We rent service equipment to restaurants and want a delivery robot that carries dishes from kitchen to table on open trays. Units move between sites, staff handle them roughly, and our own depot repairs them.

1. We need 1,200 a year. Aim for a unit price of 4,500 euros, with tooling spread over three years.
2. Three trays, 10 kg on each, all loaded at once. Each must take a round dish 350 mm across and 180 mm high, and guests must be able to reach it easily.
3. At most 600 mm long, 550 mm wide and 1,350 mm high, and at most 60 kg empty. It must turn round in a 700 mm aisle.
4. Fully loaded, it drives at 1 m/s on the level and takes 5 degree ramps and 10 mm door sills. Floors are greasy and uneven.
5. A 10 hour shift on one charge. It charges at our existing 29.4 V docks, whose two sprung contacts, with 20 mm of travel, sit one above the other at 125 and 143 mm above the floor.
6. It finds its own way among guests, notices table edges and seats, and stops before a step down. Our large sites have ceiling markers, which it must read.
7. Our software needs a 10.4 inch touch display, readable by a standing adult. The robot speaks and lights up on arrival.
8. A stop button cuts the drive but leaves the computers running. Switched off, the robot can be rolled aside by hand.
9. No damage from 150 N down on the top tray's edge, a 150 N blow on the stop button, or a 100 N push on the head from behind.
10. Indoor use, IP20, but a spilt 0.25 litre drink must not reach the electronics.
11. With the robot standing on the floor, a technician reaches fuses and drive electronics within five minutes, with hand tools.

The designer's answer:

I start with the mass. With 30 kg of food and an estimated 50 kg of robot, the wheels move 80 kg. A 5 degree ramp then asks 785 N × sin 5° = 68 N. The other hard cases are levers: a guest leaning on the top tray's edge, and someone pushing the head forward at 1,171 mm.

**Open trays on one column**

Four posts round the trays would remove nearly all the bending, but they would stand between guest and dish. I put one column at the front and let the trays reach out behind it, open on three sides. The trays are 416 mm across at a pitch of 239. Over a 350 mm dish, the support above hangs down 28 and the tray with its mat and the plate under it takes 10, so 201 mm stays clear.

The column's frame is two 20 × 40 slotted aluminium uprights. The 100 N push gives 100 × (1,171 − 317) = 85 N m at the top bolts of the deck rails that brace them. That is 43 N m each, or about 17 MPa on a section modulus of roughly 2,600 mm³. Slots let every bracket bolt on without machining the profile.

Each upper tray sits on a folded 4 mm steel channel. With 10 kg on the tray and 150 N at its edge, the moment where the deep webs end is 150 × 0.380 + 100 × 0.182 = 75 N m. The section there has about 1,140 mm³, which gives 66 MPa against a yield of 235. The relief above the bolted ears is a sharper place. I estimate 163 MPa there, still to be tested.

**A base that stays on its drive wheels**

The base is a drum 485 mm across. The neck reaches furthest from the turning axis, and the whole robot turns within about 550 mm. A base at the 550 mm limit would resist tipping a little better, but it would take aisle width on every trip.

Two drive wheels between four rigid castors would hang free in the first hollow. So each drive wheel shares an aluminium rocker with a rear castor. The rocker swings on a 12 mm pin, 122 mm behind the axle. The body stands on two front castors and two pivots, and payload adds grip. On a twisted floor a front castor may lift, but both drive wheels stay loaded. A spring on each side, pressed from 83 to 52 mm, gives about 59 N and moves load from the castors to the drive wheel. Rubber buffers stop the wheel at 9 mm up and 7 mm down.

Geared motors would be slimmer, but staff would have to push the dead robot through the gearing. I choose direct-drive hub motors of 5 N m rated and 12 peak, at 982 degrees a second. On a 70 mm wheel radius that is 1.2 m/s. The ramp needs 68 × 0.07 / 2 = 2.4 N m per wheel. Rated torque gives 143 N at the floor. The tyres give about 163 N, at a friction of 0.6 and an estimated 272 N on the pair. Greasy floors call for oil-proof NBR, vulcanised into two grooves of the die-cast hub.

A 6003 and a 6001 bearing stand either side of the tyre's middle. The C45 axle carries 136 N at 30.5 mm from the rocker. That is 4.1 N m, or 14 MPa in a 15 mm section with an 8 mm bore for the motor leads.

The lowest edge of the base is 16 mm above the floor. At the foot of a 5 degree ramp, the 112 mm of overhang ahead of the castors' contact uses 10 of those.

**Seeing all round**

A lidar hangs in a 42 mm gap between the lower and upper drums. Only four posts cross the gap, and their narrow sides face the lidar, so each hides about 6 degrees. The lidar sees one level only, so a depth camera behind the front window looks 28 degrees up for table edges and seats. Four drop sensors look 25 degrees down from 255 mm, and meet the floor 547 mm ahead of their lenses. I estimate 440 mm to stop from 1.2 m/s loaded on a dry floor, with the sensors' delay. A sensor that loses the floor cuts the drive without asking the computer. A camera in the head looks up for the ceiling markers.

The display leans back 32 degrees, so a line square to it reaches an eye height of 1,600 at about 0.8 m. The head stands on a folded 4 mm steel bracket. The 100 N push gives 29 N m at its upper bolts, or about 113 MPa.

**What 1,200 a year allows**

The price aim rules out stamping dies at this volume. All sheet pieces are laser-cut, and folded where needed. The castor arm and the deck rail are each one design that serves both sides turned over. Moulds do pay for the visible shells: ABS, 3 to 3.5 mm thick on the large ones and 2.5 or less on the head, drafted, with many of the screws sunk in wells. Uprights, posts, drawer guides and the column's light diffusers are sawn from extrusions. Motors, bearings, castors, battery, sensors, computers and display are bought.

**Wiring and repair**

The battery, 25.2 V and 20 Ah, hangs low between the wheels. The power board and both motor drivers stand on a drawer whose front is the rear panel. With two screws out it slides out, and its leads allow 170 mm before anything is unplugged. Two leads climb through a hollow post to the deck. Two more run up the column to sockets where the whole head unplugs. Motor leads have a slack loop for the suspension.

One stop contact drops the drive relays and the other blocks the drivers. The computers keep their own supply.

Assembly goes upward: bottom plate with wheel hoods, drives and battery, cover plate, lower shells and lug screens, deck with uprights, drawer, upper drum, column back, head, column front, and trays last. Rubber plugs under the lowest tray open the way to computer, router and lidar.

**Check against the brief**

- Price: not costed. Laser-cut sheet, shared pieces and sawn extrusions serve it, but a costing against the 4,500 euros, with tooling spread over 3,600 robots, is due before release.
- Trays: three, at 10 kg each, met by calculation. The dish has 201 mm of height and a 402 mm circle inside the mat's border: met. The lowest tray is only 347 mm up, so a seated guest's reach is to be tested.
- Size: about 525 × 485 × 1,213 mm, turning within 550: met. Mass is about 50 kg by estimate, to be weighed.
- Speed: 1.2 m/s, met by calculation. Ramp: the torque suffices, but the tyres need a friction of 68 / 272 = 0.25, to be tested on greasy floors.
- Sills: missed from standstill. The front castors carry about 262 N and would need 0.93 × 262 = 244 N, more than the tyres grip. So the navigation computer takes mapped sills rolling, at 0.2 m/s or more but no faster than 0.5, to spare dishes and castors, and that is to be tested.
- Shift: missed once the battery ages. New, its 504 Wh at a mean 50 W last 10.1 hours, to be tested; worn to 80%, they last 504 × 0.8 / 50 = 8.1. A battery that still serves at 80%, with an estimated 10 W to hold off each of the two brakes that parking needs, must start at (500 + 200) / 0.8 = 875 Wh, so 35 Ah. Whether that fits into the room the front castors will leave is to be checked.
- Docks: contacts at 125 and 143 mm, about 12 mm inside the skin and 242.5 − 225 = 17.5 mm inside the drum's widest edge, both within the dock's 20 mm of travel: met.
- Obstacles, steps and ceiling markers: to be tested, steps above all on greasy floors, where stopping takes longer. At the ramp's 0.25 it needs 1.2² × 80 / (2 × 68) = 0.85 m, so near mapped steps the navigation computer holds it to 0.7 m/s, which needs 0.29 m plus the delay. There is no bumper switch: one that blocks the drivers itself, at most 15 mm thick, must be added round the front of the longer base that the push asks for, which will stand ahead of column and neck.
- Display, voice and lights: met, by a 10.4 inch touch display, two speakers and the column's light strips, with reading from a standing height to be tested. Stop button: met, by its two contacts.
- Rolling by hand: met. The price is that there is no parking brake, so it must not be left on a ramp. Each drive needs a spring-applied brake with a hand release, of at least 883 × sin 5° × 0.07 / 2 = 2.7 N m for 90 kg, food and ballast included; its current asks for more battery. Hub and rocker stand less than 7 mm apart, so it must grip the tyre from behind, and its hold on greasy rubber is to be tested.
- Lean: below yield by calculation at the tray's rear edge, to be tested there and at its side edge, where the open channel also twists. At the uprights the moment is 85 N m, which pulls a bracket's two upper slot nuts with up to 85 / (2 × 0.05) = 850 N each; whether the profile's 1.8 mm slot lips bear that must be worked out before release. Blow: I estimate 35 MPa at the head's screws against about 40 for ABS, a thin margin, to be tested.
- Push: missed. The frame is strong enough, but with its castors chocked the empty robot tips forward at about 490 × 0.124 / 1.171 = 52 N on the head. A 550 mm base would only raise that to about 65. Pushed backward at the screen, the empty robot lifts its nose at an estimated 43 N. Holding 100 N even at 60 kg puts the front castors 100 × 1.171 / 589 = 0.20 m ahead of the centre of mass, so 75 mm further forward, under a base as much longer at the front (with the bumper about 590 mm in all, turning within 665, to be tried in the aisle). What the other changes leave of the 10 kg must be ballast at the rear, against the weight of the longer nose; even so there is no margin, and the tipping force is to be tested. The brief asks for no such push at the screen, and the rear castors, which swing within 5 mm of the band, cannot go further back: a mark against pushing, not in the model yet, must be printed on the fascia under the picture, and hard presses on the screen are to be tested. The model below still has the short base and the 20 Ah battery, without bumper switch, brakes or ballast, and must not be released so.
- Spill: a mat's border holds about 0.3 litres standing level. When moving, some runs off over the plugged drum and the closed base cover. To be tested. IP20: met by the widths of the openings, which all stop the 12.5 mm test ball. The drop sensors' slots in the deck are 12.2 mm wide. Their two lenses take 7 + 5 = 12 of that, so the beams are to be tested through them. The motor leads' slots in the bottom plate are 12 mm wide. The lower drum's lugs need ways 26 mm wide there, which steel screens close from below. The drive wheels leave about 16 mm open beside them, so a folded aluminium hood stands round each, with the cover plate as its roof and less than 8 mm open at the drum's wall.
- Service: fuses and drivers lie behind two screws; the time is to be tested. Removing a drive is depot work, because the robot must be raised and its drawer, lug screens and lower drum taken off first.

design.py (build123d, millimetres) builds the pieces and their assembly, and ends with product, the parts list, where each made piece names the folder of its shop programs. Its other words: bodies: what moves as one, the first standing still; joins: how the copies of a body hold; joints: a tree, each at 0 in the pose drawn; stops: copies that meet at the end of a range; rolls: how it runs on the floor; springs: their two ends; cables: drawn only; order: each copy with the way it comes from, and how far; show: about six seconds of the product at work; along: threaded on before the wire is fixed; carries: the load of its use; yearly: how many are made in a year; spec: the ratings, loads, sizes and flows of such a product; drives: what moves each axis; tools: tool points with their payload. Part 1 of 4:

FILE: design.py
"""Three-tray restaurant delivery robot. The front is toward -y, the origin lies on the floor under the middle of the base."""
import functools
import math

from build123d import *


WALL = 3  # large mouldings
THIN = 2.5  # head, neck and small mouldings
SEAM = 0.4  # gap between two shells
LIP_H, LIP_PLAY = 2, 0.2  # the tongue of one shell in the rebate of the next
DRAFT = 1
CLEAR = {3: 3.4, 4: 4.5, 5: 5.5, 6: 6.6}  # clearance holes
PILOT, BOSS_D = 2.8, 7  # bosses for 3.5 thread-forming screws
WELL_D, WELL_WALL = 9, 2  # screw wells, at their floor

# Lower drum, band and base cover
SKIRT_Z, SKIRT_R = 30, 242.5
SEAM_Z, SEAM_R = 166, 235.5
DIP_Z, DIP_X = 138, (135, 210)  # the seam dips at the front, and rises between these widths
SKIRT_WALL, SKIRT_LIP, SKIRT_PLAY = 3.5, 2.2, 0.5  # its tongue stands this far in from its face, and this far clear of the base cover
LUG_R, LUG_W, LUG_ANGLES = 220, 22, (-116, -60, 60, 116)  # angles count from the front
BAND_Z, BAND_R, BAND_BORE, BAND_LIP = 16, 241.5, 236, 7
COVER_Z, COVER_R, COVER_SETBACK, COVER_FACET = 197, 220, 22, 62  # its top edge is set back over the front facet's angle
COVER_WELLS = [(x, y) for x in (-85, 85) for y in (-70, 70)]
WINDOW_W, WINDOW_H, WINDOW_Z = 88, 13, 159
POST, POST_R, POST_ANGLES = (46, 20), 202, (-130, -50, 50, 130)  # oblong, pointing at the lidar
POST_WAY, POST_HOLE, POST_SCREW, POST_CORNER = (26, 16), (22, 16), 18, 4  # the harness and its plugs pass through post and plates
COLLAR_W, COLLAR_PLAY, COLLAR_H = 5.5, 0.6, 1.6

# Upper drum
DRUM_Z, DRUM_R = 239, 236.5
CREASE_Z, CREASE_R, CREASE_BLEND = 301, 234.5, 30
DRUM_TOP, DRUM_TOP_R, DRUM_EDGE = 337, 226, 7
SCOOP_Y, SCOOP_Z, SCOOP_LEAN = 130, 243, 27  # the cone that leans back beside the column: its axis, foot and slope
APRON_Y, APRON_GAP = -195, 44  # seam between drum and apron; the gap in its lip under the column
HATCH_X, HATCH_L, HATCH_R, HATCH_CORNER, LIDAR_HATCH, LIDAR_HATCH_Y = 72, 172, 190, 10, (74, 262), 63  # hand holes under the lowest tray
PLUG_LAP, PLUG_WALL, PLUG_GRIP, PLUG_BARB = 4, 2.5, 0.15, (0.6, 2)  # their rubber plugs
KERB_R, KERB_W, KERB_ANGLE, TRAY_PAD = 213, 2, 40, 10  # rib and pads under the lowest tray
FRAME_NOTCH = 76  # half width of the way for the uprights

# Column
COLUMN_Y, COLUMN_R = -222, 118  # the seam between its shells; half its width
COLUMN_ENDS = (358, 879)  # centres of the half-round ends
CROWN_R, CROWN_EDGE = 330, 14
BACK_DEPTH, BACK_LEAN, BACK_EDGE = 50, 27, 20
BACK_Y = COLUMN_Y + BACK_DEPTH
LIGHT_Z, LIGHT_X, LIGHT_CORNER, LIGHT_LAP, LIGHT_T, LIGHT_BEVEL = (412, 838), 95, 26, 6, 2, 1
COLUMN_LIP, COLUMN_LIP_Z, COLUMN_PLAY = (1.9, 3), (330, 975), 0.4  # the back's tongue lies between these insets and heights
COLUMN_SCREWS = [(x, z) for x in (-28, 28) for z in (400, 690, 845)]
BACK_SCREW_Z = (410, 650)

# Trays
TRAY_R, TRAY_Y, TRAY_PITCH, TRAY_RIM, TRAY_FLOOR = 208, 48, 239, 16, 4
TRAY_PLATE_R, TRAY_PLATE_T, TRAY_PLATE_ROOT = 196, 3, (108, -112)  # the plate under an upper tray, and where its tongue joins it
SHELF_Z = [DRUM_TOP + k * TRAY_PITCH for k in range(3)]  # the tops of the upper drum and of the two brackets
TRAY_Z = [z + TRAY_PLATE_T for z in SHELF_Z]
NOTCH_ANGLE, NOTCH_W, NOTCH_Z = 55, 54, 4.5
TONGUE_W = 160  # the tray reaches the column
TRAY_HOLES = [(x, y) for x in (-52, 52) for y in (-110, 80)]
MAT_R, MAT_T, RIB_PITCH, RIB_W, RIB_H = 204, 1.6, 11, 4.5, 1.4
MAT_BORDER = (3, 3)  # width and height of the border that holds a spill
SUPPORT_ROWS = [(0, 80, 138, -20, 220), (9.5, 79, 133, -27, 200), (19, 74, 118, -37, 170), (28, 54, 88, -52, 103)]  # depth, half width at the column, widest half width, its y, and the rear end
SUPPORT_HEEL = (72, 76, -154.5, -123.5, 3.5)  # behind the column, its corners just past it: half width, depth, where its slope starts and ends, corner radius
SUPPORT_WELLS, SUPPORT_FLOOR = [(0, -105), (0, -10)], THIN

# Head and neck, in the screen's frame: x across, y up the screen, z out of it
HEAD_AT, HEAD_TILT = (0, -180, 1109), 32
HEAD = Location(HEAD_AT, (90 - HEAD_TILT, 0, 0))
FACE_Y, FACE_FULL = -3, 4.5  # the outline's centre; 2 would be an ellipse
PICTURE_W, PICTURE_H = 222, 143
GLASS_GAP = 0.8  # round the touch glass
FASCIA_A, FASCIA_B, FASCIA_T = 134.5, 101, 2
LCD_W, LCD_H, LCD_T = 236, 157, 6
BEZEL_WALL = 2.2
LEDGE_Z = -FASCIA_T - BEZEL_WALL  # the back of the ledge that carries fascia and display
HEAD_SEAM, HEAD_BACK = -18, -60
BEZEL_ROWS = [(0.8, 136.5, 103), (-3, 139, 105.5), (HEAD_SEAM, 142, 109.5)]  # z, half width, half height
HOUSING_ROWS = [BEZEL_ROWS[-1], (-28, 140, 107.5), (-39, 135, 102.5), (-50, 127, 94.5), (HEAD_BACK, 116, 85.5)]
HEAD_SCREWS = [(x, y) for x in (-126, 126) for y in (-58, 52)]
HOUSING_SCREWS = [(x, y) for x in (-40, 40) for y in (-55, 33)]  # the upper pair stands at the pod's root
HOUSING_PAD = (28, 20, 1.5)  # on the head's back, under each of these screws: base, top, height
DISPLAY_RIB, DISPLAY_PLAY = (11, 1.2), 0.2
SEAM_RIB, SEAM_RIBS = (1.2, 6.5, 3), [(0, -23), (90, -95), (90, 95)]  # thickness, width, rise over the seam; direction and offset of each pair
MIC_X, MIC_Y, MIC_HOLE = 28, 99.4, 1.2
VENT_X, VENT_D, VENT_PITCH, VENT_ROWS = (131.5, 136), 2, 4.5, 13
SPEAKER_AT, SPEAKER_D, SPEAKER_H = (92, 0), 36, 9
POD_TOP, POD_CORNER, POD_FRONT = 1189, 28, -175
POD_ROWS = [(POD_TOP, 83, -28), (1171, 82, -29), (1108, 75, -113)]  # height, half width, y of the back
POD_BLEND = [(83, 7), (82.5, 7), (82, 7), (80.5, 5), (78.5, 1.5)]  # at each row of the housing: the pod's half width, and the radius that blends it into the dome
LID_X, LID_Y = 44, -70  # stop button and ceiling camera, either side of the middle
LID_EDGE = 2
LID_RIB = (157, 1.4, 14, 19)  # length, thickness, depth, distance from the stop button
FUNNEL_D, FUNNEL_DEPTH = 56, 4
GUARD_D, GUARD_TOP_D, GUARD_H, GUARD_FLOOR = 46, 36, 11, 1.5
NECK_HALF, NECK_FACE, NECK_RIM, NECK_TOP, NECK_EDGE = 57.5, -21, HEAD_BACK + THIN, -87, 6
CHIN = [(-179, NECK_FACE), (-200, -17), (-211.5, -42), (-213, NECK_RIM)]  # the neck's side outline at its lower end
PANEL_W, PANEL_END, PANEL_CORNER, PANEL_DEPTH, PANEL_BEVEL = 50, -173, 8, 1.2, 55
LENS_Y, LENS_D = -148, 18
NECK_SCREWS = [(x, y) for x in (-38, 38) for y in (-100, -135)]
NECK_BACK_END = -146
CAMERA_W, CAMERA_PITCH, CAMERA_BARREL, CAMERA_PILOT = 32, 26, 11, 1.7  # board cameras

CASTOR_H, CASTOR_WHEEL, CASTOR_TRAIL, CASTOR_PITCH, CASTOR_PLATE, CASTOR_PLATE_T = 90, 75, 24, 48, 60, 2.5
FRONT_CASTOR_AT, REAR_CASTOR_AT = (75, -153), (64, 157)  # the front pair is on the chassis, the rear pair on the rockers
CASTORS = [(s * x, y) for x, y in (FRONT_CASTOR_AT, REAR_CASTOR_AT) for s in (1, -1)]
PLATE_Z, PLATE_T, PLATE_R = 106, 6, 230
PLATE_TOP = PLATE_Z + PLATE_T
LUG_SCREEN, LUG_SCREEN_R, LUG_SCREEN_SCREW = (22, 44), 219, (-5, 17)  # under the bottom plate, where the lower drum's lugs pass: size, distance from the middle, screws
HOOD_X, HOOD_Y, HOOD_END, HOOD_SCREW, HOOD_FOOT = 166, 74, 215, (156, 58), (7, 20)  # wall round a drive wheel's notch; a foot's reach past its screw, and its width
LID_PLATE_Z, LID_PLATE_T, LID_PLATE_R = 156, 4, 229.5  # the cover plate
LID_PLATE_TOP = LID_PLATE_Z + LID_PLATE_T
DECK_Z, DECK_T, DECK_R, DECK_FRONT = 243, 4, 232, -217.5
DECK_TOP = DECK_Z + DECK_T
SHEET, BEND = 4, 4  # brackets, and their inside radius
LIGHT_SHEET = 2
SPACER_D, END_THREAD, END_DEPTH, END_CHAMFER = 16, 6, 12, 0.6
SPACERS = [(s * x, y) for x, y in ((165, -104), (148, 152)) for s in (-1, 1)]
PAN_TOP, PAN_T, PAN_HALF, PAN_INSIDE, PAN_FLANGE, PAN_SCREW, PAN_TAB = 22, 4, 58, 66, 99, (44, 87), (60, 22)  # tabs at its ends: width, height
BATTERY, GLAND_AT, GLAND_D, GLAND_L, DATA_AT, GLAND_WAY = (170, 124, 80), (34, -44), 14, 12, (12, -44), (48, 22)  # the glands stand through the bottom plate
PAD, PAD_FREE = (140, 50), 6
PAD_T = PLATE_Z - PAN_TOP - BATTERY[2]
STANDOFF_H, LOW_STANDOFF_H, STANDOFF_D = 10, 6, 4.2
BOARD_T, BOARD_CORNER = 1.6, 3
POWER_BOARD, POWER_AT = (180, 96), (0, 142)
DRIVER_BOARD, DRIVER_X, DRIVER_Y = (76, 96), (25, -52), 42  # set to one side, which leaves a lane for the battery's plug
DECK_BOARD, DECK_BOARD_AT = (60, 120), (0, 130)
BOARD_MARGIN, BOARD_SPAN = 4.5, 150  # from a board's edge to its holes; a longer board has two more in the middle
BOARD_Z = PLATE_TOP + LOW_STANDOFF_H
DRAWER_HALF, DRAWER_Y, DRAWER_PLAY, DRAWER_LEAD_IN, DRAWER_FLANGE, DRAWER_EAR = 94, (-10, 200), 0.4, 5, (90, 10), (77, 106, 34)  # its rear flange: half width, height; an ear: from, to, height
GUIDE_X, GUIDE_H, GUIDE_SIDES, GUIDE_HOLE, GUIDE_THREAD = 99.5, 14, (-8.5, 5.5), 75, (4, 10, 9.5)  # sides and thread lie about the line of its screws; thread: size, depth, height
HATCH_W, HATCH_H, HATCH_PLAY, HATCH_BOSS = 220, 44, 0.5, (86, 138)  # the lower drum's opening for drawer and rear panel; x and z of the panel's bosses
REAR_Y, REAR_Z, FIELD_W, FIELD_H = 221, 134, 144, 34  # the rear panel's sunk field
CONTACT, CONTACT_AT, CONTACT_PITCH = (48, 8, 4), [(0, -9), (0, 9)], 36
TERMINAL_SLEEVE, RING_TAG, LOCK_WASHER = (3.2, 6, 5), (3.2, 5.7, 0.75), (3.1, 6.2, 0.8)  # bore, outside, thickness
TAG_BARREL = (4.3, 5, 15)  # across, from, to
SWITCH_AT, SWITCH_D, JACK_AT, JACK_D, BREAKER_AT, BREAKER, BREAKER_TABS = (-57, 0), 20, (-38, 0), 8, (46, 0), (30, 14, 26), (18, 8)  # tabs: pitch, length
RISER_TOP, RISER_HALF, RISER_W, RISER_SCREW, LIDAR_SCREW = 263, 40, 60, (20, 54), (18, 18)  # the lidar hangs from the riser, through the deck
LIDAR_D, LIDAR_BASE, LIDAR_H = 72, 26, 54
DEPTH_CAMERA, DEPTH_BACK, DEPTH_TILT, DEPTH_PITCH = (70, 20, 20), (-202.5, 146), 28, 45  # y and z of the middle of its back; it looks up, square through the window
DEPTH_FOOT, DEPTH_LENSES = (24, -166), (-25, -9, 9, 25)
CLIFF_AT = [(-106, -157, -15), (0, -174, 0), (106, -157, 15), (-57, 180, 180)]  # drop sensors on the deck: x and y of the lens, and the heading from the front
CLIFF_BODY, CLIFF_RISE, CLIFF_DIP, CLIFF_PITCH, CLIFF_LEAD = (26, 14, 16), 8, 25, 18, 8  # the lens lies this high over the deck, and looks this far down
CLIFF_SLOT, CLIFF_FOOT = (2, 36, 12.2), (7, 34)  # the beam's way through the deck: from, to, width; the bracket's screws: aside, behind the lens
USB, RJ45, DC_PLUG, SOCKET_DEPTH = (13, 6), (12, 11), (10, 7), 6  # sockets of the bought units
RING_R, RING_H, RING_SCREW_R, RING_ANGLES = (150, 176), 8, 143, (-60, 60, 180)  # gap light
GROMMET, NECK_GROMMET = (10, 6, 14, 1.5, 0.5), (26, 21, 30, 1.5, 0.5)  # hole, bore, flange across and thick, barb
CLIP_W, CLIP_T, CLIP_REACH, CLIP_HOLE = 10, 1.2, 8, 4.4  # nylon P-clips; their reach is from the bore to the screw
MOTOR_CLIP, MOTOR_CLIP_AT, NECK_CLIP, NECK_CLIP_Z = 6, (116, -85), 8, 916
MOTOR_SLOT, MOTOR_SLOT_Y = (34, 12), -129  # the motor leads and their plugs rise through the bottom plate here
COMPUTER, COMPUTER_AT, ROUTER, ROUTER_AT = (112, 116, 42), (128, 40), (64, 90, 26), (-125, 40)
SOCKET_Z = 14  # above the deck
COMPUTER_SOCKETS = {"head": (-40, -1, RJ45), "router": (-20, -1, RJ45), "router supply": (-2, -1, DC_PLUG), "lidar": (16, -1, USB), "depth camera": (36, -1, USB),
                    "supply": (32, 1, DC_PLUG), "signals": (16, 1, DC_PLUG)}  # x, front or rear face, size
ROUTER_SOCKETS = {"router": (-10, -1, RJ45), "router supply": (12, -1, DC_PLUG)}
ANDROID_BOARD, ANDROID_Y = (124, 84), -12

# Drive wheels and suspension, with a hub's z outward from the middle of its tyre, all
WHEEL_R, WHEEL_X, TYRE_W, RIM_R = 70, 198, 42, 62
TREAD_W, RIM_GROOVE = 39, (6, 4, 1.5)  # the tyre's mould closes on the bare ends of the rim; two grooves key the rubber: place, width, depth
MAGNET_R, MAGNET_BORE_R, MAGNET_W = 56, 51, 24
STATOR_R, STATOR_W, STATOR_SLOTS, STATOR_BORE = 50.4, 22, 27, 20
COIL_END, ENCODER_R, ENCODER_GAP = 3.5, 25, 0.5
HALL, HALL_ANGLES = (1.5, 4, 3), [k * 180 / STATOR_SLOTS for k in (7, 13, 19)]  # in slot mouths three slots apart: a third of the magnets' period
INNER_BEARING, INNER_BEARING_Z = (17, 35, 10), -21  # 6003
OUTER_BEARING, OUTER_BEARING_Z = (12, 28, 8), 10  # 6001
SEAT_PRESS = 0.02  # the bearings' seats in the hub are N7
END_FLOAT = 0.2  # so that closing the hub does not pinch its bearings
SHAFT_SEAL, SEAL_Z = (17, 30, 7), -29
HUB_SCREW_R, HUB_SCREWS, HUB_FLANGE, HUB_CLEAR, HUB_THREAD = 58.8, 6, 3, 3.2, (3, 7, 9)  # thread: size, depth, depth drilled
SPIGOT_R = MAGNET_R - 0.02
AXLE_D, AXLE_FLAT, AXLE_BORE, AXLE_COLLAR, KEY = 15, 6.3, 8, (22, -11, -3), (4, 10, 2.5)  # key: width, length, place
KEY_FLOOR = STATOR_BORE / 2 - 2.5  # DIN 6885 keyway
ROCKER_X, ROCKER_W, ROCKER_Y, ROCKER_Z, ROCKER_NOSE = 150, 35, (-28, 158), (25, CASTOR_H), 30  # each rocker carries a drive wheel and a rear castor
AXLE_END, AXLE_SHOULDER = ROCKER_X - ROCKER_W / 2 - WHEEL_X, ROCKER_X + ROCKER_W / 2 - WHEEL_X
AXLE_BORE_END, AXLE_FLAT_END, AXLE_LEAD_HOLE = -5, AXLE_SHOULDER - 3, 6
AXLE_STEPS = [(AXLE_D - 0.03, AXLE_END, AXLE_SHOULDER), (INNER_BEARING[0] - 0.01, AXLE_SHOULDER, AXLE_COLLAR[1]), AXLE_COLLAR, (STATOR_BORE + 0.03, AXLE_COLLAR[2], 8),
              (16, 8, OUTER_BEARING_Z - END_FLOAT), (OUTER_BEARING[0] - 0.01, OUTER_BEARING_Z - END_FLOAT, OUTER_BEARING_Z + OUTER_BEARING[2])]  # diameter, from, to; the standing inner rings slide on to g6 seats
LEAD_IN, BORE_CHAMFER, CABLE_CHAMFER, SET_SCREW_X, SET_SCREW_L = 0.4, 0.5, 0.8, 8, 12
PIVOT_Y, PIVOT_Z, PIVOT_D, PIVOT_PLAY, PIVOT_SPIGOT, PIVOT_END, PIVOT_CROSS_HOLE = 122, 38, 12, 0.04, (10, 4.6), 7, 3  # so far back, the body keeps its nose down under the drives' rated torque
HOUSING, HOUSING_WALL, HOUSING_HOLES, DOWEL = (50, 36, 90), 5, (9, 11), (5, 10)  # a length of 90 x 50 x 5 hollow section, EN 10219
DOWEL_FAST, DOWEL_SLIP = 4.98, 5.03  # reamed H7 for the m6 dowel: 0.012 to 0.032 tight in the housing, 0.018 to 0.038 loose in the bottom plate
DIAMOND = (5.02, 5, 1)  # the second pin bears only across the line to the dowel: its r6 shank, its head over the lands, and their width
BUSH_D, BUSH_L, BUSH_FLANGE, BUSH_T = 18, 12, 24, 3
BUSH_RECESS = (26, 1)  # for the flanges, in the rocker's sides and open to its lower edge: width, depth
CASTOR_ARM_T, CASTOR_ARM_SCREWS, CASTOR_ARM_THREAD = 8, [(x, y) for x in (-10, 10) for y in (90, 152)], (5, 17)
CASTOR_ARM_Y, CASTOR_ARM_X = (8, 197), 118  # its front and rear end; how far out the rear end reaches
CASTOR_ARM_GAP = (121, 97, 145)  # the room for the pivot housing between its two legs: inner, front and rear edge
CASTOR_ARM_NOSE = (30, 40)  # its nose is as narrow as the spring seat and rises with it into the bottom plate's slot; it widens between these places
CASTOR_ARM_TOP = CASTOR_H + CASTOR_ARM_T
SPRING_WIRE, SPRING_D, SPRING_COILS, SPRING_FREE, SPRING_Y = 2, 23, 9, 83, 22  # 60 N as it stands, which moves load from the castors to the drive wheel
SEAT_D, SEAT_T, SEAT_SPIGOT, SEAT_PEG, SEAT_HOLE, SPRING_SLOT = 26, 3, (18, 8), (9.7, 3), 10, (44, 28)
SPRING_Z = CASTOR_ARM_TOP + SEAT_T
SPRING_L = LID_PLATE_Z - SEAT_T - SPRING_Z
BUFFER, BUMP_AT, DROOP_AT = (16, 13.4, 4), (ROCKER_X, 77), (97, 186)  # rubber feet under the bottom plate stop the rocker: base, tip, height

PROFILE = (20, 40)  # 20-series profile, slot 5
SLOT_W, SLOT_LIP, SLOT_INSIDE, SLOT_DEPTH, PROFILE_CORE = 5.2, 1.8, 11, 6.5, 4.2
UPRIGHT_X, UPRIGHT_TOP, FOOT_THREAD = 55, 915, (5, 18)
UPRIGHT_REAR = BACK_Y - WALL
UPRIGHT_FRONT = UPRIGHT_REAR - PROFILE[1]
UPRIGHT_Y = (UPRIGHT_FRONT + UPRIGHT_REAR) / 2
UPRIGHT_SIDE = UPRIGHT_X + PROFILE[0] / 2
SIDE_SLOTS = (UPRIGHT_Y - 10, UPRIGHT_Y + 10)
RAIL_H, RAIL_END, RAIL_FLANGE, RAIL_BOLT = DRUM_TOP - WALL - DECK_TOP, 110, 28, 26
RAIL_Z = DECK_TOP + RAIL_H / 2
RAIL_HOLES = [(x, y) for x, y in TRAY_HOLES if x > 0]
APRON_SCREW_Z, APRON_BRIDGE = 261, 268
ARM_HALF, ARM_DEPTH, ARM_SLIM, ARM_END, ARM_BOLTS = 68, 72, (23, 18), 110, (-22, -63)  # tray bracket
ARM_HAUNCH, ARM_BLEND, ARM_EAR, ARM_RELIEF = (-156, -134), 12, 15, (6, 5.5)  # where its webs taper, and the radius there; the top of its ears; the relief above them: length, radius
NECK_FOOT, NECK_BOLTS, NECK_TONGUE, NECK_HOLE_Z = 854, (863, 884), 92, 882
SHELF_AT, SHELF_W, SHELF_BAR = 770, 64, (745, 20)  # the socket shelf under the neck: its top, its width, the middle and height of the bar that is screwed to the uprights
HEAD_SOCKET, HEAD_SOCKET_X, COUPLER, COUPLER_X = (14, 9, 17), -15, (15, 17, 30), 13  # their cut-outs, and their lengths below the shelf's top

# Where the plugs stand on the three boards, and how high they are when mated
XH, VH, XT30 = 10, 17, 21
POWER_PLUGS = {"battery": (73, -31.6, 4.2), "breaker": (72, -16, 0), "battery data": (44, -43, XH), "left drive": (14, -39, XT30), "right drive": (-14, -39, XT30),
               "left control": (-42, -41, XH), "right control": (-62, -41, XH), "deck supply": (-83, -24, XH), "deck signals": (-83, 2, XH),
               "switch": (-34, 41, VH), "jack": (-16, 41, VH), "dock": (18, 40, XT30)}
BATTERY_PLUG, BREAKER_PADS = (17, 7.2), 12  # the battery's XT60 lies flat: its mouth is this far ahead of its pins, and its wires this far apart
DRIVER_PLUGS = {"supply": (-19, 41, XT30), "control": (17, 42, XH), "phases": (-14, -37.5, 22), "sensors": (30, -22, XH)}
DECK_PLUGS = {"deck supply": (0, 48, XH), "deck signals": (0, 37, XH), "computer": (14, 25, XH), "signals": (14, 14, XH), "gap light": (22, 48, XH), "drop 4": (-20, 22, XH),
              "drop 1": (-18, -22, XH), "drop 2": (0, -22, XH), "drop 3": (18, -22, XH), "right light": (-18, -34, XH), "left light": (18, -34, XH), "head": (0, -47, XH)}
PHASE_PITCH = 7.5


UP = (Align.CENTER, Align.CENTER, Align.MIN)
DOWN = (Align.CENTER, Align.CENTER, Align.MAX)
FAR = 1500


def sin(degrees):
    return math.sin(math.radians(degrees))


def cos(degrees):
    return math.cos(math.radians(degrees))


def tan(degrees):
    return math.tan(math.radians(degrees))


def in_plan(radius, angle):
    """A place in plan, with the angle counted from the front."""
    return radius * sin(angle), -radius * cos(angle)


def block(x0, x1, y0, y1, z0, z1):
    return Solid.make_box(x1 - x0, y1 - y0, z1 - z0, Plane((x0, y0, z0)))


def peg(d, z0, z1, draft=DRAFT):
    """A round boss or core pin on the z axis, d across at z0, that widens by its draft toward z1."""
    return Solid.make_cone(d / 2, d / 2 + abs(z1 - z0) * tan(draft), abs(z1 - z0), Plane((0, 0, z0), z_dir=(0, 0, z1 - z0)))


def turned(*points):
    """The solid of revolution about z of an outline of (radius, z)."""
    return Solid.revolve(Face(Wire.make_polygon([(r, 0, z) for r, z in points])), 360, Axis.Z)


def facing_back(x, y, z):
    """A place whose z axis points to the robot's rear."""
    return Location((x, y, z), (-90, 0, 0))


def facing_front(x, y, z):
    return Location((x, y, z), (90, 0, 0))


def outward(radius, angle, z=0):
    """A place in plan whose x axis points away from the middle."""
    return Location((*in_plan(radius, angle), z), (0, 0, angle - 90))


POSTS = [outward(POST_R, a) for a in POST_ANGLES]
POST_SCREWS = [in_plan(POST_R + s * POST_SCREW, a) for a in POST_ANGLES for s in (-1, 1)]


# ---------------------------------------------------------------- the skin: each body with its faces moved in by inset

def skirt_radius(z):
    return SKIRT_R + (SEAM_R - SKIRT_R) * (z - SKIRT_Z) / (SEAM_Z - SKIRT_Z)


def skirt_body(inset, z0, z1):
    return turned((0, z0), (skirt_radius(z0) - inset, z0), (skirt_radius(z1) - inset, z1), (0, z1))


def under_seam(lift=0):
    """All that lies below the seam between the lower drum and the base cover."""
    (x0, x1), low, high = DIP_X, DIP_Z + lift, SEAM_Z + lift
    third = (x1 - x0) / 3
    with BuildPart() as part:
        add(block(-400, 400, -400, 400, -100, high))
        with BuildSketch(Plane.XZ):
            with BuildLine():
                for s in (-1, 1):
                    Bezier((s * x0, low), (s * (x0 + third), low), (s * (x1 - third), high), (s * x1, high))
                Line((-x0, low), (x0, low))
                Polyline((x1, high), (x1, high + 20), (-x1, high + 20), (-x1, high))
            make_face()
        extrude(amount=400, mode=Mode.SUBTRACT)
    return part.part


def cover_radius(angle, z):
    """The base cover swells from its top edge out to the seam."""
    x, y = in_plan(SEAM_R, angle)
    rise = min(max((abs(x) - DIP_X[0]) / (DIP_X[1] - DIP_X[0]), 0), 1) if y < 0 else 1
    seam = DIP_Z + (SEAM_Z - DIP_Z) * rise * rise * (3 - 2 * rise)
    top = COVER_R - COVER_SETBACK * cos(min(abs(angle) / COVER_FACET, 1) * 90) ** 2
    return top + (skirt_radius(seam) - top) * math.expm1((z - COVER_Z) / (COVER_Z - seam)) / math.expm1(-1)


@functools.cache
def cover_body(inset=0):
    foot, top, angles = DIP_Z - 6 - abs(inset), COVER_Z - inset, range(-180, 180, 6)
    rings = []
    for z in (foot + (top - foot) * k / 5 for k in range(6)):
        lean = lambda a: math.hypot(1, cover_radius(a, z - 0.5) - cover_radius(a, z + 0.5))
        points = [(*in_plan(cover_radius(a, z) - inset * lean(a), a), z) for a in angles]
        rings.append(Wire([Edge.make_spline(points, periodic=True, parameters=list(range(len(points) + 1)))]))
    return Solid.make_loft(rings)


@functools.cache
def drum_body(inset=0):
    foot, top = DRUM_Z - 2 * abs(inset), DRUM_TOP - inset
    lean = (DRUM_R - CREASE_R) / (CREASE_Z - DRUM_Z)
    shoulder = (CREASE_R - DRUM_TOP_R) / (DRUM_TOP - CREASE_Z)
    scoop = lambda z: DRUM_R + SCOOP_Y - (z - SCOOP_Z) * tan(SCOOP_LEAN) - inset / cos(SCOOP_LEAN)
    with BuildPart() as part:
        with BuildSketch(Plane.XZ) as side:
            Polygon((0, foot), (DRUM_R - inset + (DRUM_Z - foot) * lean, foot), (CREASE_R - inset, CREASE_Z), (DRUM_TOP_R - inset * (1 - shoulder), top), (0, top), align=None)
            fillet(side.vertices().group_by(Axis.Y)[-1].sort_by(Axis.X)[-1], DRUM_EDGE - inset)
            fillet(side.vertices().sort_by_distance((CREASE_R, CREASE_Z, 0))[0], CREASE_BLEND - inset)
        revolve(axis=Axis.Z)
        with BuildSketch(Plane.XZ.offset(-SCOOP_Y)) as cone:
            Polygon((0, foot - 5), (scoop(foot - 5), foot - 5), (scoop(top), top), (0, top), align=None)
            fillet(cone.vertices().group_by(Axis.Y)[-1].sort_by(Axis.X)[-1], DRUM_EDGE - inset)
        revolve(axis=Axis((0, SCOOP_Y, 0), (0, 0, 1)), mode=Mode.INTERSECT)
    return part.part


def crown_section(inset, past):
    """Half of the column front's section, x out and y forward of the seam: a wide crown and a small edge radius."""
    edge = Vector(COLUMN_R - CROWN_EDGE * cos(3), -CROWN_EDGE * sin(3))
    centre = Vector(0, edge.Y - math.sqrt((CROWN_R - CROWN_EDGE) ** 2 - edge.X ** 2))
    meet = math.degrees(math.atan2(edge.Y - centre.Y, edge.X))
    with BuildSketch() as section:
        with BuildLine():
            small = CenterArc(edge, CROWN_EDGE - inset, 3, meet - 3)
            wide = CenterArc(centre, CROWN_R - inset, meet, 90 - meet)
            rim = small @ 0
            Polyline(wide @ 1, (0, -past), (rim.X + (rim.Y + past) * tan(3), -past), *([rim] if rim.Y + past > 1e-6 else []))
        make_face()
    return section.sketch


def back_section(inset, past):
    """Half of the column back's section: a leaning side and a flat back."""
    rim, deep = COLUMN_R - inset / cos(BACK_LEAN), BACK_DEPTH - inset
    with BuildSketch() as section:
        Polygon((0, past), (0, -deep), (rim - deep * tan(BACK_LEAN), -deep), (rim + past * tan(BACK_LEAN), past), align=None)
        fillet(section.vertices().group_by(Axis.Y)[0].sort_by(Axis.X)[-1], BACK_EDGE - inset)
    return section.sketch


@functools.cache
def column_body(section, inset=0):
    """A half section run up the column, mirrored, and turned through half a circle at each end."""
    low, high = COLUMN_ENDS
    half = section(inset, 2 if inset else 0).face()
    at = lambda z, side: Plane((0, COLUMN_Y, z), (side, 0, 0), (0, 0, -side)) * half
    with BuildPart() as part:
        for side in (-1, 1):
            add(Solid.extrude(at(low, side), (0, 0, high - low)))
        for z, way in ((low, 1), (high, -1)):
            add(Solid.revolve(at(z, 1), 180, Axis((0, 0, z), (0, way, 0))))
    return part.part


def face_outline(z, a, b):
    """The head's outline, between an ellipse and a rectangle."""
    steps = 20
    turns = [k * 180 / steps for k in range(steps + 1)]
    reach = [(abs(cos(t)) ** FACE_FULL + abs(sin(t)) ** FACE_FULL) ** (-1 / FACE_FULL) for t in turns]
    halves = []
    for s in (1, -1):
        points, way = [(s * a * r * sin(t), FACE_Y - s * b * r * cos(t), z) for r, t in zip(reach, turns)], Vector(s * a * math.pi / steps, 0, 0)
        halves.append(Edge.make_spline(points, [way, -way], parameters=list(range(steps + 1)), scale=False))
    return Wire(halves)


def bezel_body(inset=0):
    if not inset:
        return Solid.make_loft([face_outline(*row) for row in BEZEL_ROWS], ruled=True)
    (z0, a0, b0), (z1, a1, b1) = BEZEL_ROWS[1:]
    grow = lambda z: (a1 - a0) * (z - z0) / (z1 - z0) - inset
    return Solid.make_loft([face_outline(z, a0 + grow(z), b0 + grow(z)) for z in (-FASCIA_T - inset, z1 - 2)], ruled=True)


def pod_outline(z, half, back, inset=0):
    with BuildSketch(Plane.XY.offset(z)) as outline:
        with Locations((0, (back - inset + POD_FRONT) / 2)):
            RectangleRounded(2 * (half - inset), back - inset - POD_FRONT, POD_CORNER - inset)
    return outline.sketch.face().outer_wire()


def pod_blend(side, rows, inset):
    """The hollow fillet between one side of the pod and a dome through rows."""
    sections = []
    for (z, a, b), (half, radius) in zip(rows, POD_BLEND):
        dome = lambda out, up: (side * (half - inset + out), FACE_Y + b * (1 - ((half - inset + out) / a) ** FACE_FULL) ** (1 / FACE_FULL) + up, z)
        foot, root, head, middle = dome(radius, -0.8), dome(-3, -3), dome(-0.8, radius), radius * (1 - cos(45))
        sections.append(Wire([Edge.make_line(foot, root), Edge.make_line(root, head), Edge.make_three_point_arc(head, dome(middle, middle), foot)]))
    return Solid.make_loft(sections)


@functools.cache
def housing_body(inset=0):
    """The dome behind the screen and the level pod behind its top."""
    rows = []
    for k, (z, a, b) in enumerate(HOUSING_ROWS):
        before, after = HOUSING_ROWS[max(k - 1, 0)], HOUSING_ROWS[min(k + 1, len(HOUSING_ROWS) - 1)]
        slope = (before[1] - after[1]) / (before[0] - after[0])
        lift = inset if k == len(HOUSING_ROWS) - 1 or k == 0 else 0
        less = inset * math.hypot(1, slope) - lift * slope
        rows.append((z + lift, a - less, b - less))
    top, knee, foot = POD_ROWS
    pod = Solid.make_loft([pod_outline(top[0] + inset, *top[1:], inset), pod_outline(knee[0] + inset / 2, *knee[1:], inset), pod_outline(foot[0] + inset * 1.2, foot[1], foot[2] + inset, inset)], ruled=True)
    with BuildPart() as part:
        add(Solid.make_loft([face_outline(*row) for row in rows]))
        add(HEAD.inverse() * pod & block(-200, 200, -200, 300, -200, HEAD_SEAM + inset / 2))
        add([pod_blend(side, rows, inset) for side in (-1, 1)])
    return part.part


@functools.cache
def neck_body(inset=0, rim=NECK_RIM, top=NECK_TOP):
    """The neck: a slab with drafted sides that sweeps out to a chin."""
    (y0, z0), (y1, z1) = CHIN[-2:]
    deep = NECK_RIM - 60
    with BuildPart() as part:
        with BuildSketch(Plane.YZ) as side:
            Polygon((0, NECK_FACE), *CHIN[:-1], (y1 + (y1 - y0) * (deep - z1) / (z1 - z0), deep), (0, deep), align=None)
            for corner, radius in zip(CHIN, (60, 9, 14)):
                fillet(side.vertices().sort_by_distance((*corner, 0))[0], radius)
            if inset:
                offset(amount=-inset, kind=Kind.INTERSECTION)
        extrude(amount=2 * NECK_HALF, both=True)
        with BuildSketch(Plane.XZ):
            half = lambda z: NECK_HALF - inset - (z - NECK_RIM) * tan(2)
            Polygon((-half(rim - 5), rim - 5), (half(rim - 5), rim - 5), (half(0), 0), (-half(0), 0), align=None)
        extrude(amount=300, both=True, mode=Mode.INTERSECT)
        add(block(-100, 100, -300, top + 5, rim - 2, 0), mode=Mode.INTERSECT)
        sides = [e for e in part.edges() if abs(e.center().X) > 40 and e.center().Z > rim - 1.9 and e.center().Y < top + 4.9]
        fillet(sides, NECK_EDGE - inset)
        add(block(-100, 100, -300, top, rim, 0), mode=Mode.INTERSECT)
    return part.part


@functools.cache
def support_body(inset=0):
    """The bowl under an upper tray, which hangs from z = 0, with a heel at the column."""
    rings, front = [], BACK_Y + SEAM - inset
    for k, (depth, root, half, widest, rear) in enumerate(SUPPORT_ROWS):
        z = -depth + (inset if k in (0, len(SUPPORT_ROWS) - 1) else 0)
        root, half, rear = root - inset * (1, 1.1, 1.6, 0.5)[k], half - inset * (0.8, 1.5, 2.6, 0.5)[k], rear - inset * (0.2, 3.3, 5, 0.3)[k]  # the wall lies ever flatter toward the rear
        side = [(root, front), (root + 0.17 * (half - root), BACK_Y + 0.24 * (widest - BACK_Y)), (half, widest), (0.72 * half, widest + 0.7 * (rear - widest))]
        points = [(x, y, z) for x, y in (*side, (0, rear), *[(-x, y) for x, y in side[::-1]])]
        rings.append(Wire([Edge.make_spline(points, parameters=[0, 0.55, 2, 3.1, 4.2, 5.3, 6.4, 7.85, 8.4]), Edge.make_line(points[-1], points[0])]))
    half, depth, start, end, corner = SUPPORT_HEEL
    with BuildPart() as part:
        add(Solid.make_loft(rings))
        for z, wide, back in ((inset - depth, half - 0.9, start - 0.5 * inset), (-14, half, end - 1.3 * inset)):
            with BuildSketch(Plane.XY.offset(z)) as plan:
                Polygon((inset - wide, front), (wide - inset, front), (wide - inset, back), (inset - wide, back), align=None)
                fillet(plan.vertices().group_by(Axis.Y)[-1], corner - inset)
        loft()
    return part.part


def neck_way():
    """The room that the column's shells leave for the neck, in the screen's frame."""
    (y0, z0), (y1, z1), (y2, z2) = CHIN[1:]
    with BuildPart() as part:
        for y, z in ((y2 - SEAM, HEAD_BACK - SEAM), (y1 - SEAM, z1), (y0 - SEAM, z0), (y0 + 2, 30)):
            with BuildSketch(Plane.XY.offset(z)):
                with Locations((0, y / 2)):
                    RectangleRounded(2 * (NECK_HALF + SEAM), -y, NECK_EDGE)
        loft(ruled=True)
    return part.part


def apron_body(inset=0):
    """The front of the upper drum, flattened behind the column's lower end."""
    with BuildPart() as part:
        add(drum_body(inset))
        with Locations(facing_front(0, COLUMN_Y + SEAM + inset, COLUMN_ENDS[0])):
            add(peg(2 * (COLUMN_R + SEAM + inset), 0, 40, 2), mode=Mode.SUBTRACT)
    return part.part


def panel_body(inset=0):
    """The lower drum's skin at the rear, with the panel's field sunk into it."""
    with BuildPart() as part:
        with BuildSketch(Plane(facing_back(0, REAR_Y - inset, REAR_Z))):
            RectangleRounded(FIELD_W + 2 * inset, FIELD_H + 2 * inset, 6 + inset)
        field = extrude(amount=30, taper=-3, mode=Mode.PRIVATE)
        add(skirt_body(inset, SKIRT_Z, SEAM_Z + 30))
        add(field, mode=Mode.SUBTRACT)
    return part.part


def well(length, floor=WALL):
    """A screw well's wall and its bore. The floor's underside is z = 0, and the well opens toward +z."""
    return peg(WELL_D + 2 * WELL_WALL, 0, length), peg(WELL_D, floor, length + 20)


def folded(points, t, radius):
    """The section of a bent sheet along its middle line."""
    with BuildSketch() as section:
        with BuildLine():
            FilletPolyline(*points, radius=radius + t / 2)
        trace(line_width=t)
    return section.sketch.clean()


def holes(d, places, z0=-FAR, z1=FAR):
    return [Solid.make_cylinder(d / 2, z1 - z0, Plane((x, y, z0))) for x, y in places]


def both(x, y):
    """Four places, mirrored about both axes."""
    return [(a * x, b * y) for a in (-1, 1) for b in (-1, 1)]


# ---------------------------------------------------------------- base shells

def rear_window(play=0):
    """The opening for the drawer, which the rear panel fills."""
    with BuildPart() as part:
        with BuildSketch(Plane(facing_back(0, DRAWER_Y[1] - 5, REAR_Z))):
            RectangleRounded(HATCH_W - 2 * play, HATCH_H - 2 * play, 5 - play)
        extrude(amount=90, taper=-2)
    return part.part


def skirt_lip(play=0):
    """All within the outside of the lower drum's tongue, over which the base cover laps."""
    return skirt_body(SKIRT_LIP - play, DIP_Z - 5, SEAM_Z + 5) & under_seam(LIP_H + play)


def make_lower_drum():
    """With the drawer and the lug screens out and the robot raised it comes off downward, which lays the drives open."""
    rim = SEAM_R - SKIRT_WALL - 0.3
    with BuildPart() as part:
        add(skirt_body(0, SKIRT_Z, SEAM_Z + 5) & under_seam())
        add(skirt_lip())
        add([skirt_body(SKIRT_WALL, SKIRT_Z - 5, LID_PLATE_Z), peg(2 * rim, LID_PLATE_Z, SEAM_Z + 10)], mode=Mode.SUBTRACT)
        for angle in LUG_ANGLES:  # lugs that are screwed up against the cover plate
            with BuildSketch(Plane.XY.offset(LID_PLATE_Z - WALL)):
                with Locations(Location(in_plan(LUG_R + 8, angle), angle)):
                    SlotCenterToCenter(16, LUG_W, rotation=90)
                Circle(SEAM_R - 1, mode=Mode.INTERSECT)
            extrude(amount=WALL)
        add(holes(CLEAR[4] + 1, [in_plan(LUG_R, a) for a in LUG_ANGLES]), mode=Mode.SUBTRACT)
        add(rear_window(), mode=Mode.SUBTRACT)
    return part.part


def make_bottom_band():
    lip = lambda z: skirt_radius(z) - SKIRT_WALL - 0.05
    with BuildPart() as part:
        with BuildSketch(Plane.XZ) as section:
            Polygon((BAND_BORE, BAND_Z), (BAND_R - 0.8, BAND_Z), (BAND_R, SKIRT_Z), (lip(SKIRT_Z), SKIRT_Z), (lip(SKIRT_Z + BAND_LIP), SKIRT_Z + BAND_LIP), (BAND_BORE, SKIRT_Z + BAND_LIP), align=None)
            fillet(section.vertices().group_by(Axis.Y)[0].sort_by(Axis.X)[-1], 3)
        revolve(axis=Axis.Z)
    return part.part


def window_way(grow, draft=DRAFT, y0=-210, y1=-300):
    with BuildPart() as part:
        with BuildSketch(Plane(facing_front(0, y0, WINDOW_Z))):
            SlotOverall(WINDOW_W + 2 * grow, WINDOW_H + 2 * grow)
        extrude(amount=y0 - y1, taper=-draft)
    return part.part


def post_room(grow):
    """A post's outline, grown and drafted, through the height of the base cover."""
    with BuildPart() as part:
        with BuildSketch(Plane.XY.offset(SEAM_Z + 3)):
            SlotOverall(POST[0] + 2 * grow, POST[1] + 2 * grow)
        extrude(amount=COVER_Z + 2 - SEAM_Z, taper=DRAFT / 2 if grow == COLLAR_W else -DRAFT / 2)
    return part.part


def make_base_cover():
    """Its top is closed, and the collars round the posts keep spills out."""
    wall, bore = well(COVER_Z - 1 - LID_PLATE_TOP)
    with BuildPart() as part:
        add(cover_body())
        add([cover_body(-COLLAR_H) & at * post_room(COLLAR_W) for at in POSTS])
        add(cover_body(WALL), mode=Mode.SUBTRACT)
        add(under_seam(SEAM), mode=Mode.SUBTRACT)
        add(skirt_lip(SKIRT_PLAY), mode=Mode.SUBTRACT)
        with Locations(*[(x, y, LID_PLATE_TOP) for x, y in COVER_WELLS]):
            add(wall)
            add(bore, mode=Mode.SUBTRACT)
        add(holes(CLEAR[4], COVER_WELLS), mode=Mode.SUBTRACT)
        with Locations(*POSTS):
            add(post_room(COLLAR_PLAY), mode=Mode.SUBTRACT)
        add(window_way(0.05), mode=Mode.SUBTRACT)
    return part.part


def make_sensor_window():
    with BuildPart() as part:
        add(cover_body(WALL + 0.05) & window_way(3, 0))  # the flange that is bonded behind the cover
        add(cover_body(0.3) & window_way(0.1, -DRAFT))
        add([cover_body(WALL + 2), cover_body(2.3) & window_way(-1.7, -DRAFT)], mode=Mode.SUBTRACT)
    return part.part


REAR = facing_back(0, REAR_Y, REAR_Z)  # on the panel's field: x runs across, y down, z out of the robot
CONTACT_SCREWS = [(x + s * CONTACT_PITCH / 2, y) for x, y in CONTACT_AT for s in (-1, 1)]
PANEL_WELLS, PANEL_BOSSES = [[facing_back(s * x, DRAWER_Y[1] + LIGHT_SHEET, z) for s in (-1, 1)] for x, z in ((GUIDE_X, PLATE_TOP + GUIDE_THREAD[2]), HATCH_BOSS)]

def make_rear_panel():
    """The drawer's front, flush with the lower drum. Two screws in wells hold both to the guides"""
    wall, bore = well(30)
    with BuildPart() as part:
        add(panel_body() & rear_window(HATCH_PLAY))
        add(panel_body(THIN), mode=Mode.SUBTRACT)
        for at in PANEL_WELLS:
            add(at * wall & panel_body(THIN / 2))
            add([at * bore, at * peg(CLEAR[4], WALL + 1, -1)], mode=Mode.SUBTRACT)
        for at in PANEL_BOSSES:
            add(at * peg(BOSS_D, 0, 30, 0.5) & panel_body(THIN / 2))
            add(at * peg(PILOT, 15, -1, 0.25), mode=Mode.SUBTRACT)
        with BuildSketch(Plane(REAR)):
            for d, places in ((CLEAR[3], CONTACT_SCREWS), (TERMINAL_SLEEVE[1] + 0.6, CONTACT_AT), (SWITCH_D + 0.2, [SWITCH_AT]), (JACK_D + 0.2, [JACK_AT])):
                with Locations(*places):
                    Circle(d / 2)
            with Locations(BREAKER_AT):
                Rectangle(BREAKER[0] + 0.2, BREAKER[1] + 0.2)
        extrude(amount=-THIN, mode=Mode.SUBTRACT)
    return part.part


def make_charge_contact():
    """The outer screws only hold it to the panel. The middle one clamps its lead's tag to it through a brass sleeve, with no plastic between"""
    length, width, thick = CONTACT
    with BuildPart() as part:
        with BuildSketch():
            SlotOverall(length, width)
        extrude(amount=thick)
        with GridLocations(CONTACT_PITCH / 2, 0, 3, 1):
            Hole(3 / 2)
    return part.part


def side_hatch(grow=0):
    """The hand hole over the computer, about the tray's middle; turned round, the one over the router"""
    with BuildSketch() as hatch:
        Circle(HATCH_R + grow)
        with Locations((HATCH_X - grow, 0)):
            Rectangle(HATCH_R, HATCH_L + 2 * grow, align=(Align.MIN, Align.CENTER), mode=Mode.INTERSECT)
        fillet([v for v in hatch.vertices() if abs(v.Y) > 1], HATCH_CORNER + grow)
    return hatch.sketch


def lidar_hatch(grow=0):
    """The lidar lifts out through this on its riser, and the deck board's plugs lie under it"""
    with BuildSketch() as hatch:
        RectangleRounded(LIDAR_HATCH[0] + 2 * grow, LIDAR_HATCH[1] + 2 * grow, HATCH_CORNER + grow)
    return hatch.sketch


SIDE_HATCHES = [Location((0, TRAY_Y), turn) for turn in (0, 180)]


def hatch_plug(outline):
    """A lid that fills the gap under the lowest tray, with a barbed skirt. z = 0 is the drum's top."""
    with BuildPart() as part:
        for grow, z, height in ((PLUG_GRIP, 0, -WALL), (PLUG_GRIP + PLUG_BARB[0], -WALL, -PLUG_BARB[1])):
            with BuildSketch(Plane.XY.offset(z)):
                add(outline(grow))
                add(outline(-PLUG_WALL), mode=Mode.SUBTRACT)
            extrude(amount=height)
        chamfer(part.faces().sort_by(Axis.Z)[0].outer_wire().edges(), 2 * PLUG_BARB[0])
        with BuildSketch():
            add(outline(PLUG_LAP))
        extrude(amount=TRAY_PLATE_T)
    return part.part


def make_side_hatch_plug():
    return hatch_plug(side_hatch)


def make_lidar_hatch_plug():
    return hatch_plug(lidar_hatch)


def make_upper_drum():
    with BuildPart() as part:
        add(drum_body())
        add(drum_body(WALL), mode=Mode.SUBTRACT)
        with BuildSketch(Plane.XY.offset(DRUM_TOP - WALL)):  # ribs under the top
            with Locations(*[(x, y) for x in (-135, 135) for y in (-90, -55)]):
                Rectangle(110, 1.8)
        extrude(amount=-8, taper=DRAFT)
        with BuildSketch(Plane.XY.offset(DRUM_TOP)):  # the lowest tray stands clear of a wet top, on four pads, a rib at the rear and a dam at the column
            with Locations(*TRAY_HOLES):
                Circle(TRAY_PAD / 2)
            SlotArc(CenterArc((0, 0), KERB_R, 90 - KERB_ANGLE, 2 * KERB_ANGLE, mode=Mode.PRIVATE), KERB_W)
            with Locations((0, BACK_Y + 2 * KERB_W)):
                SlotOverall(TONGUE_W, KERB_W)
        extrude(amount=TRAY_PLATE_T)
        with BuildSketch(Plane.XY.offset(DRUM_TOP)):
            with Locations((0, LIDAR_HATCH_Y)):
                add(lidar_hatch())
            with Locations(*SIDE_HATCHES):
                add(side_hatch())
        extrude(amount=-WALL - 1, mode=Mode.SUBTRACT)
        add(block(-300, 300, -300, APRON_Y, 0, FAR), mode=Mode.SUBTRACT)
        add(block(-FRAME_NOTCH, FRAME_NOTCH, -300, UPRIGHT_REAR + SEAM, 0, FAR), mode=Mode.SUBTRACT)
        add(holes(CLEAR[4], TRAY_HOLES), mode=Mode.SUBTRACT)
    return part.part


def frame_way():
    """The room that the apron leaves for the uprights and the deck rails."""
    return block(-UPRIGHT_SIDE - 5, UPRIGHT_SIDE + 5, UPRIGHT_FRONT, 0, DRUM_Z - 5, FAR)


def under_apron():
    """All below the apron's lower rim, which rises toward the front by its draft."""
    return Location((0, APRON_Y, DRUM_Z), (-DRAFT, 0, 0)) * block(-300, 300, -100, 100, -100, 0)


def make_apron():
    face = COLUMN_Y + SEAM
    with BuildPart() as part:
        add(apron_body())
        add(apron_body(WALL), mode=Mode.SUBTRACT)
        screws = [facing_front(s * UPRIGHT_X, face, APRON_SCREW_Z) for s in (-1, 1)]
        with Locations(*screws):  # pads that bear on the uprights
            add(peg(12, face - UPRIGHT_FRONT, -1.5, 2))
        add(block(-300, 300, APRON_Y - SEAM, 300, 0, FAR), mode=Mode.SUBTRACT)
        add([block(-FRAME_NOTCH, FRAME_NOTCH, -300, 0, APRON_BRIDGE, FAR), frame_way(), under_apron()], mode=Mode.SUBTRACT)
        with Locations(facing_front(0, face, DRUM_Z)):  # its lip ends where the column comes down to the rim
            add(peg(APRON_GAP, 0, 30, 2), mode=Mode.SUBTRACT)
        with Locations(*screws):
            CounterSinkHole(CLEAR[5] / 2, 11.2 / 2, 10, 90)
    return part.part


RING_SCREWS = [in_plan(RING_SCREW_R, a) for a in RING_ANGLES]


def ring_section(inset):
    (inner, outer), lean = RING_R, RING_H * tan(5)
    with BuildSketch() as section:
        Polygon((inner + inset, inset), (inner + inset + lean, inset - RING_H), (outer - inset - lean, inset - RING_H), (outer - inset, inset), align=None)
        fillet(section.vertices().group_by(Axis.Y)[0], 4 - inset)
    return section.sketch


def make_gap_diffuser():
    """A channel under the upper deck for the blue light."""
    with BuildPart() as part:
        with BuildSketch(Plane.XZ):
            add(ring_section(0))
            add(ring_section(2), mode=Mode.SUBTRACT)
        revolve(axis=Axis.Z)
        with BuildSketch():  # tabs for its screws
            with Locations(*[Location(in_plan(RING_SCREW_R + 4, a), a) for a in RING_ANGLES]):
                SlotCenterToCenter(8, 14, rotation=90)
            Circle(RING_R[0] + 1, mode=Mode.INTERSECT)
        extrude(amount=-2)
        add(holes(CLEAR[4], RING_SCREWS), mode=Mode.SUBTRACT)
    return part.part


# ---------------------------------------------------------------- column

def column_lip(play=0):
    """The tongue along the back's rim; with play, the front's rebate for it"""
    (low, high), (z0, z1) = COLUMN_ENDS, COLUMN_LIP_Z
    with BuildPart() as part:
        with BuildSketch(Plane(facing_front(0, COLUMN_Y, (low + high) / 2))):
            SlotCenterToCenter(high - low, 2 * (COLUMN_R - COLUMN_LIP[0] + play), rotation=90)
            SlotCenterToCenter(high - low, 2 * (COLUMN_R - COLUMN_LIP[1] - 5 * play), rotation=90, mode=Mode.SUBTRACT)
        extrude(amount=LIP_H + play)
        add(block(-200, 200, -300, 0, z0 - 5 * play, z1 + 5 * play), mode=Mode.INTERSECT)
    return part.part


def make_column_front():
    wall = column_body(crown_section, WALL / 2)
    with BuildPart() as part:
        add(column_body(crown_section))
        add(column_body(crown_section, WALL), mode=Mode.SUBTRACT)
        add(column_lip(COLUMN_PLAY), mode=Mode.SUBTRACT)
        for x, z in COLUMN_SCREWS:
            at = facing_front(x, COLUMN_Y, z)
            add(at * peg(BOSS_D, 0, 40, 0.5) & wall)
            add(at * peg(PILOT, 25, -1, 0.25), mode=Mode.SUBTRACT)
        with BuildSketch(Plane.XZ):  # notches for the light strips
            with Locations(*[(s * (LIGHT_X + 40), sum(LIGHT_Z) / 2) for s in (-1, 1)]):
                RectangleRounded(80, LIGHT_Z[1] - LIGHT_Z[0], LIGHT_CORNER)
        extrude(amount=300, mode=Mode.SUBTRACT)
        rims = [e for e in part.edges().filter_by_position(Axis.Z, *LIGHT_Z) if abs(e.center().X) > LIGHT_X - 1 and e.center().Y < COLUMN_Y - 1]
        chamfer([e for e in rims if column_body(crown_section).shell().distance_to(e @ 0.5) < 0.01], LIGHT_BEVEL)
        add(HEAD * neck_way(), mode=Mode.SUBTRACT)
    return part.part


def column_back_shell():
    wall, bore = well(BACK_DEPTH - 1)
    with BuildPart() as part:
        add(column_body(back_section))
        add(column_body(back_section, WALL), mode=Mode.SUBTRACT)
        add(column_lip())
        with Locations(*[facing_back(x, COLUMN_Y, z) for x, z in COLUMN_SCREWS]):
            add(wall)
            add([bore, *holes(4, [(0, 0)], -1, 10)], mode=Mode.SUBTRACT)
        with BuildSketch(Plane.XZ.offset(-BACK_Y - 1)):
            with Locations(*[(s * UPRIGHT_X, z) for s in (-1, 1) for z in BACK_SCREW_Z]):
                Circle(CLEAR[5] / 2)
            with Locations(*[(s * (UPRIGHT_X + 1.5), z - (ARM_DEPTH + ARM_EAR) / 2) for s in (-1, 1) for z in SHELF_Z[1:]]):
                Rectangle(25, ARM_DEPTH - ARM_EAR + 2)  # windows for the tray brackets' ears
        extrude(amount=WALL + 2, mode=Mode.SUBTRACT)
    return part.part


def drum_way():
    """The room that the column back leaves for the upper drum."""
    return drum_body(-SEAM) + block(-200, 200, -300, 0, 0, APRON_BRIDGE - 2)


def make_column_back():
    with BuildPart() as part:
        add(column_back_shell())
        add(drum_way(), mode=Mode.SUBTRACT)
        add(HEAD * neck_way(), mode=Mode.SUBTRACT)
    return part.part


def make_side_diffuser():
    with BuildPart() as part:
        with BuildSketch():
            add(crown_section(WALL + 0.05, 2))
            add(crown_section(WALL + LIGHT_T, 3), mode=Mode.SUBTRACT)
            with Locations((LIGHT_X - LIGHT_LAP, 0.1)):
                Rectangle(50, 50, align=(Align.MIN, Align.MIN), mode=Mode.INTERSECT)
        extrude(amount=(LIGHT_Z[1] - LIGHT_Z[0]) / 2 + LIGHT_LAP, both=True)
    return part.part


def upright_section():
    width, depth = PROFILE
    half = [(SLOT_W / 2, -1), (SLOT_W / 2, SLOT_LIP), (SLOT_INSIDE / 2, SLOT_LIP), (SLOT_INSIDE / 2, 3.2), (SLOT_W / 2 - 0.2, SLOT_DEPTH)]
    with BuildSketch() as section:
        RectangleRounded(width, depth, 1.5)
        with Locations(Location((0, -depth / 2), 0), Location((0, depth / 2), 180), *[Location((s * width / 2, y), s * 90) for s in (-1, 1) for y in (-10, 10)]):
            Polygon(*half, *[(-x, y) for x, y in half[::-1]], align=None, mode=Mode.SUBTRACT)
        Polygon((8, -2.4), (8, 2.4), (5.8, 2.4), (2, 6.2), (-2, 6.2), (-5.8, 2.4), (-8, 2.4), (-8, -2.4), (-5.8, -2.4), (-2, -6.2), (2, -6.2), (5.8, -2.4), align=None, mode=Mode.SUBTRACT)
        with GridLocations(0, 20, 1, 2):
            Circle(PROFILE_CORE / 2, mode=Mode.SUBTRACT)
    return section.sketch


def make_upright():
    with BuildPart() as part:
        add(upright_section())
        extrude(amount=UPRIGHT_TOP - DECK_TOP)
        add(holes(FOOT_THREAD[0], [(0, -10), (0, 10)], 0, FOOT_THREAD[1]), mode=Mode.SUBTRACT)
    return part.part


def make_socket_shelf():
    """The column's harness ends in its two sockets, where the head is plugged in"""
    t, (middle, high) = LIGHT_SHEET, SHELF_BAR
    with BuildPart() as part:
        with BuildSketch(Plane.YZ):
            add(folded([(UPRIGHT_FRONT - t / 2, middle), (UPRIGHT_FRONT - t / 2, SHELF_AT - t / 2), (UPRIGHT_REAR - 4, SHELF_AT - t / 2)], t, t))
        extrude(amount=SHELF_W / 2, both=True)
        with BuildSketch(Plane(facing_front(0, UPRIGHT_FRONT, middle))):
            RectangleRounded(2 * UPRIGHT_SIDE, high, 3)
            with GridLocations(2 * UPRIGHT_X, 0, 2, 1):
                Circle(CLEAR[5] / 2, mode=Mode.SUBTRACT)
        extrude(amount=t)
        with BuildSketch(Plane.XY.offset(SHELF_AT)):
            for x, (wide, deep, _) in ((HEAD_SOCKET_X, HEAD_SOCKET), (COUPLER_X, COUPLER)):
                with Locations((x, UPRIGHT_Y)):
                    Rectangle(wide + 0.3, deep + 0.3)
        extrude(amount=-t, mode=Mode.SUBTRACT)
    return part.part
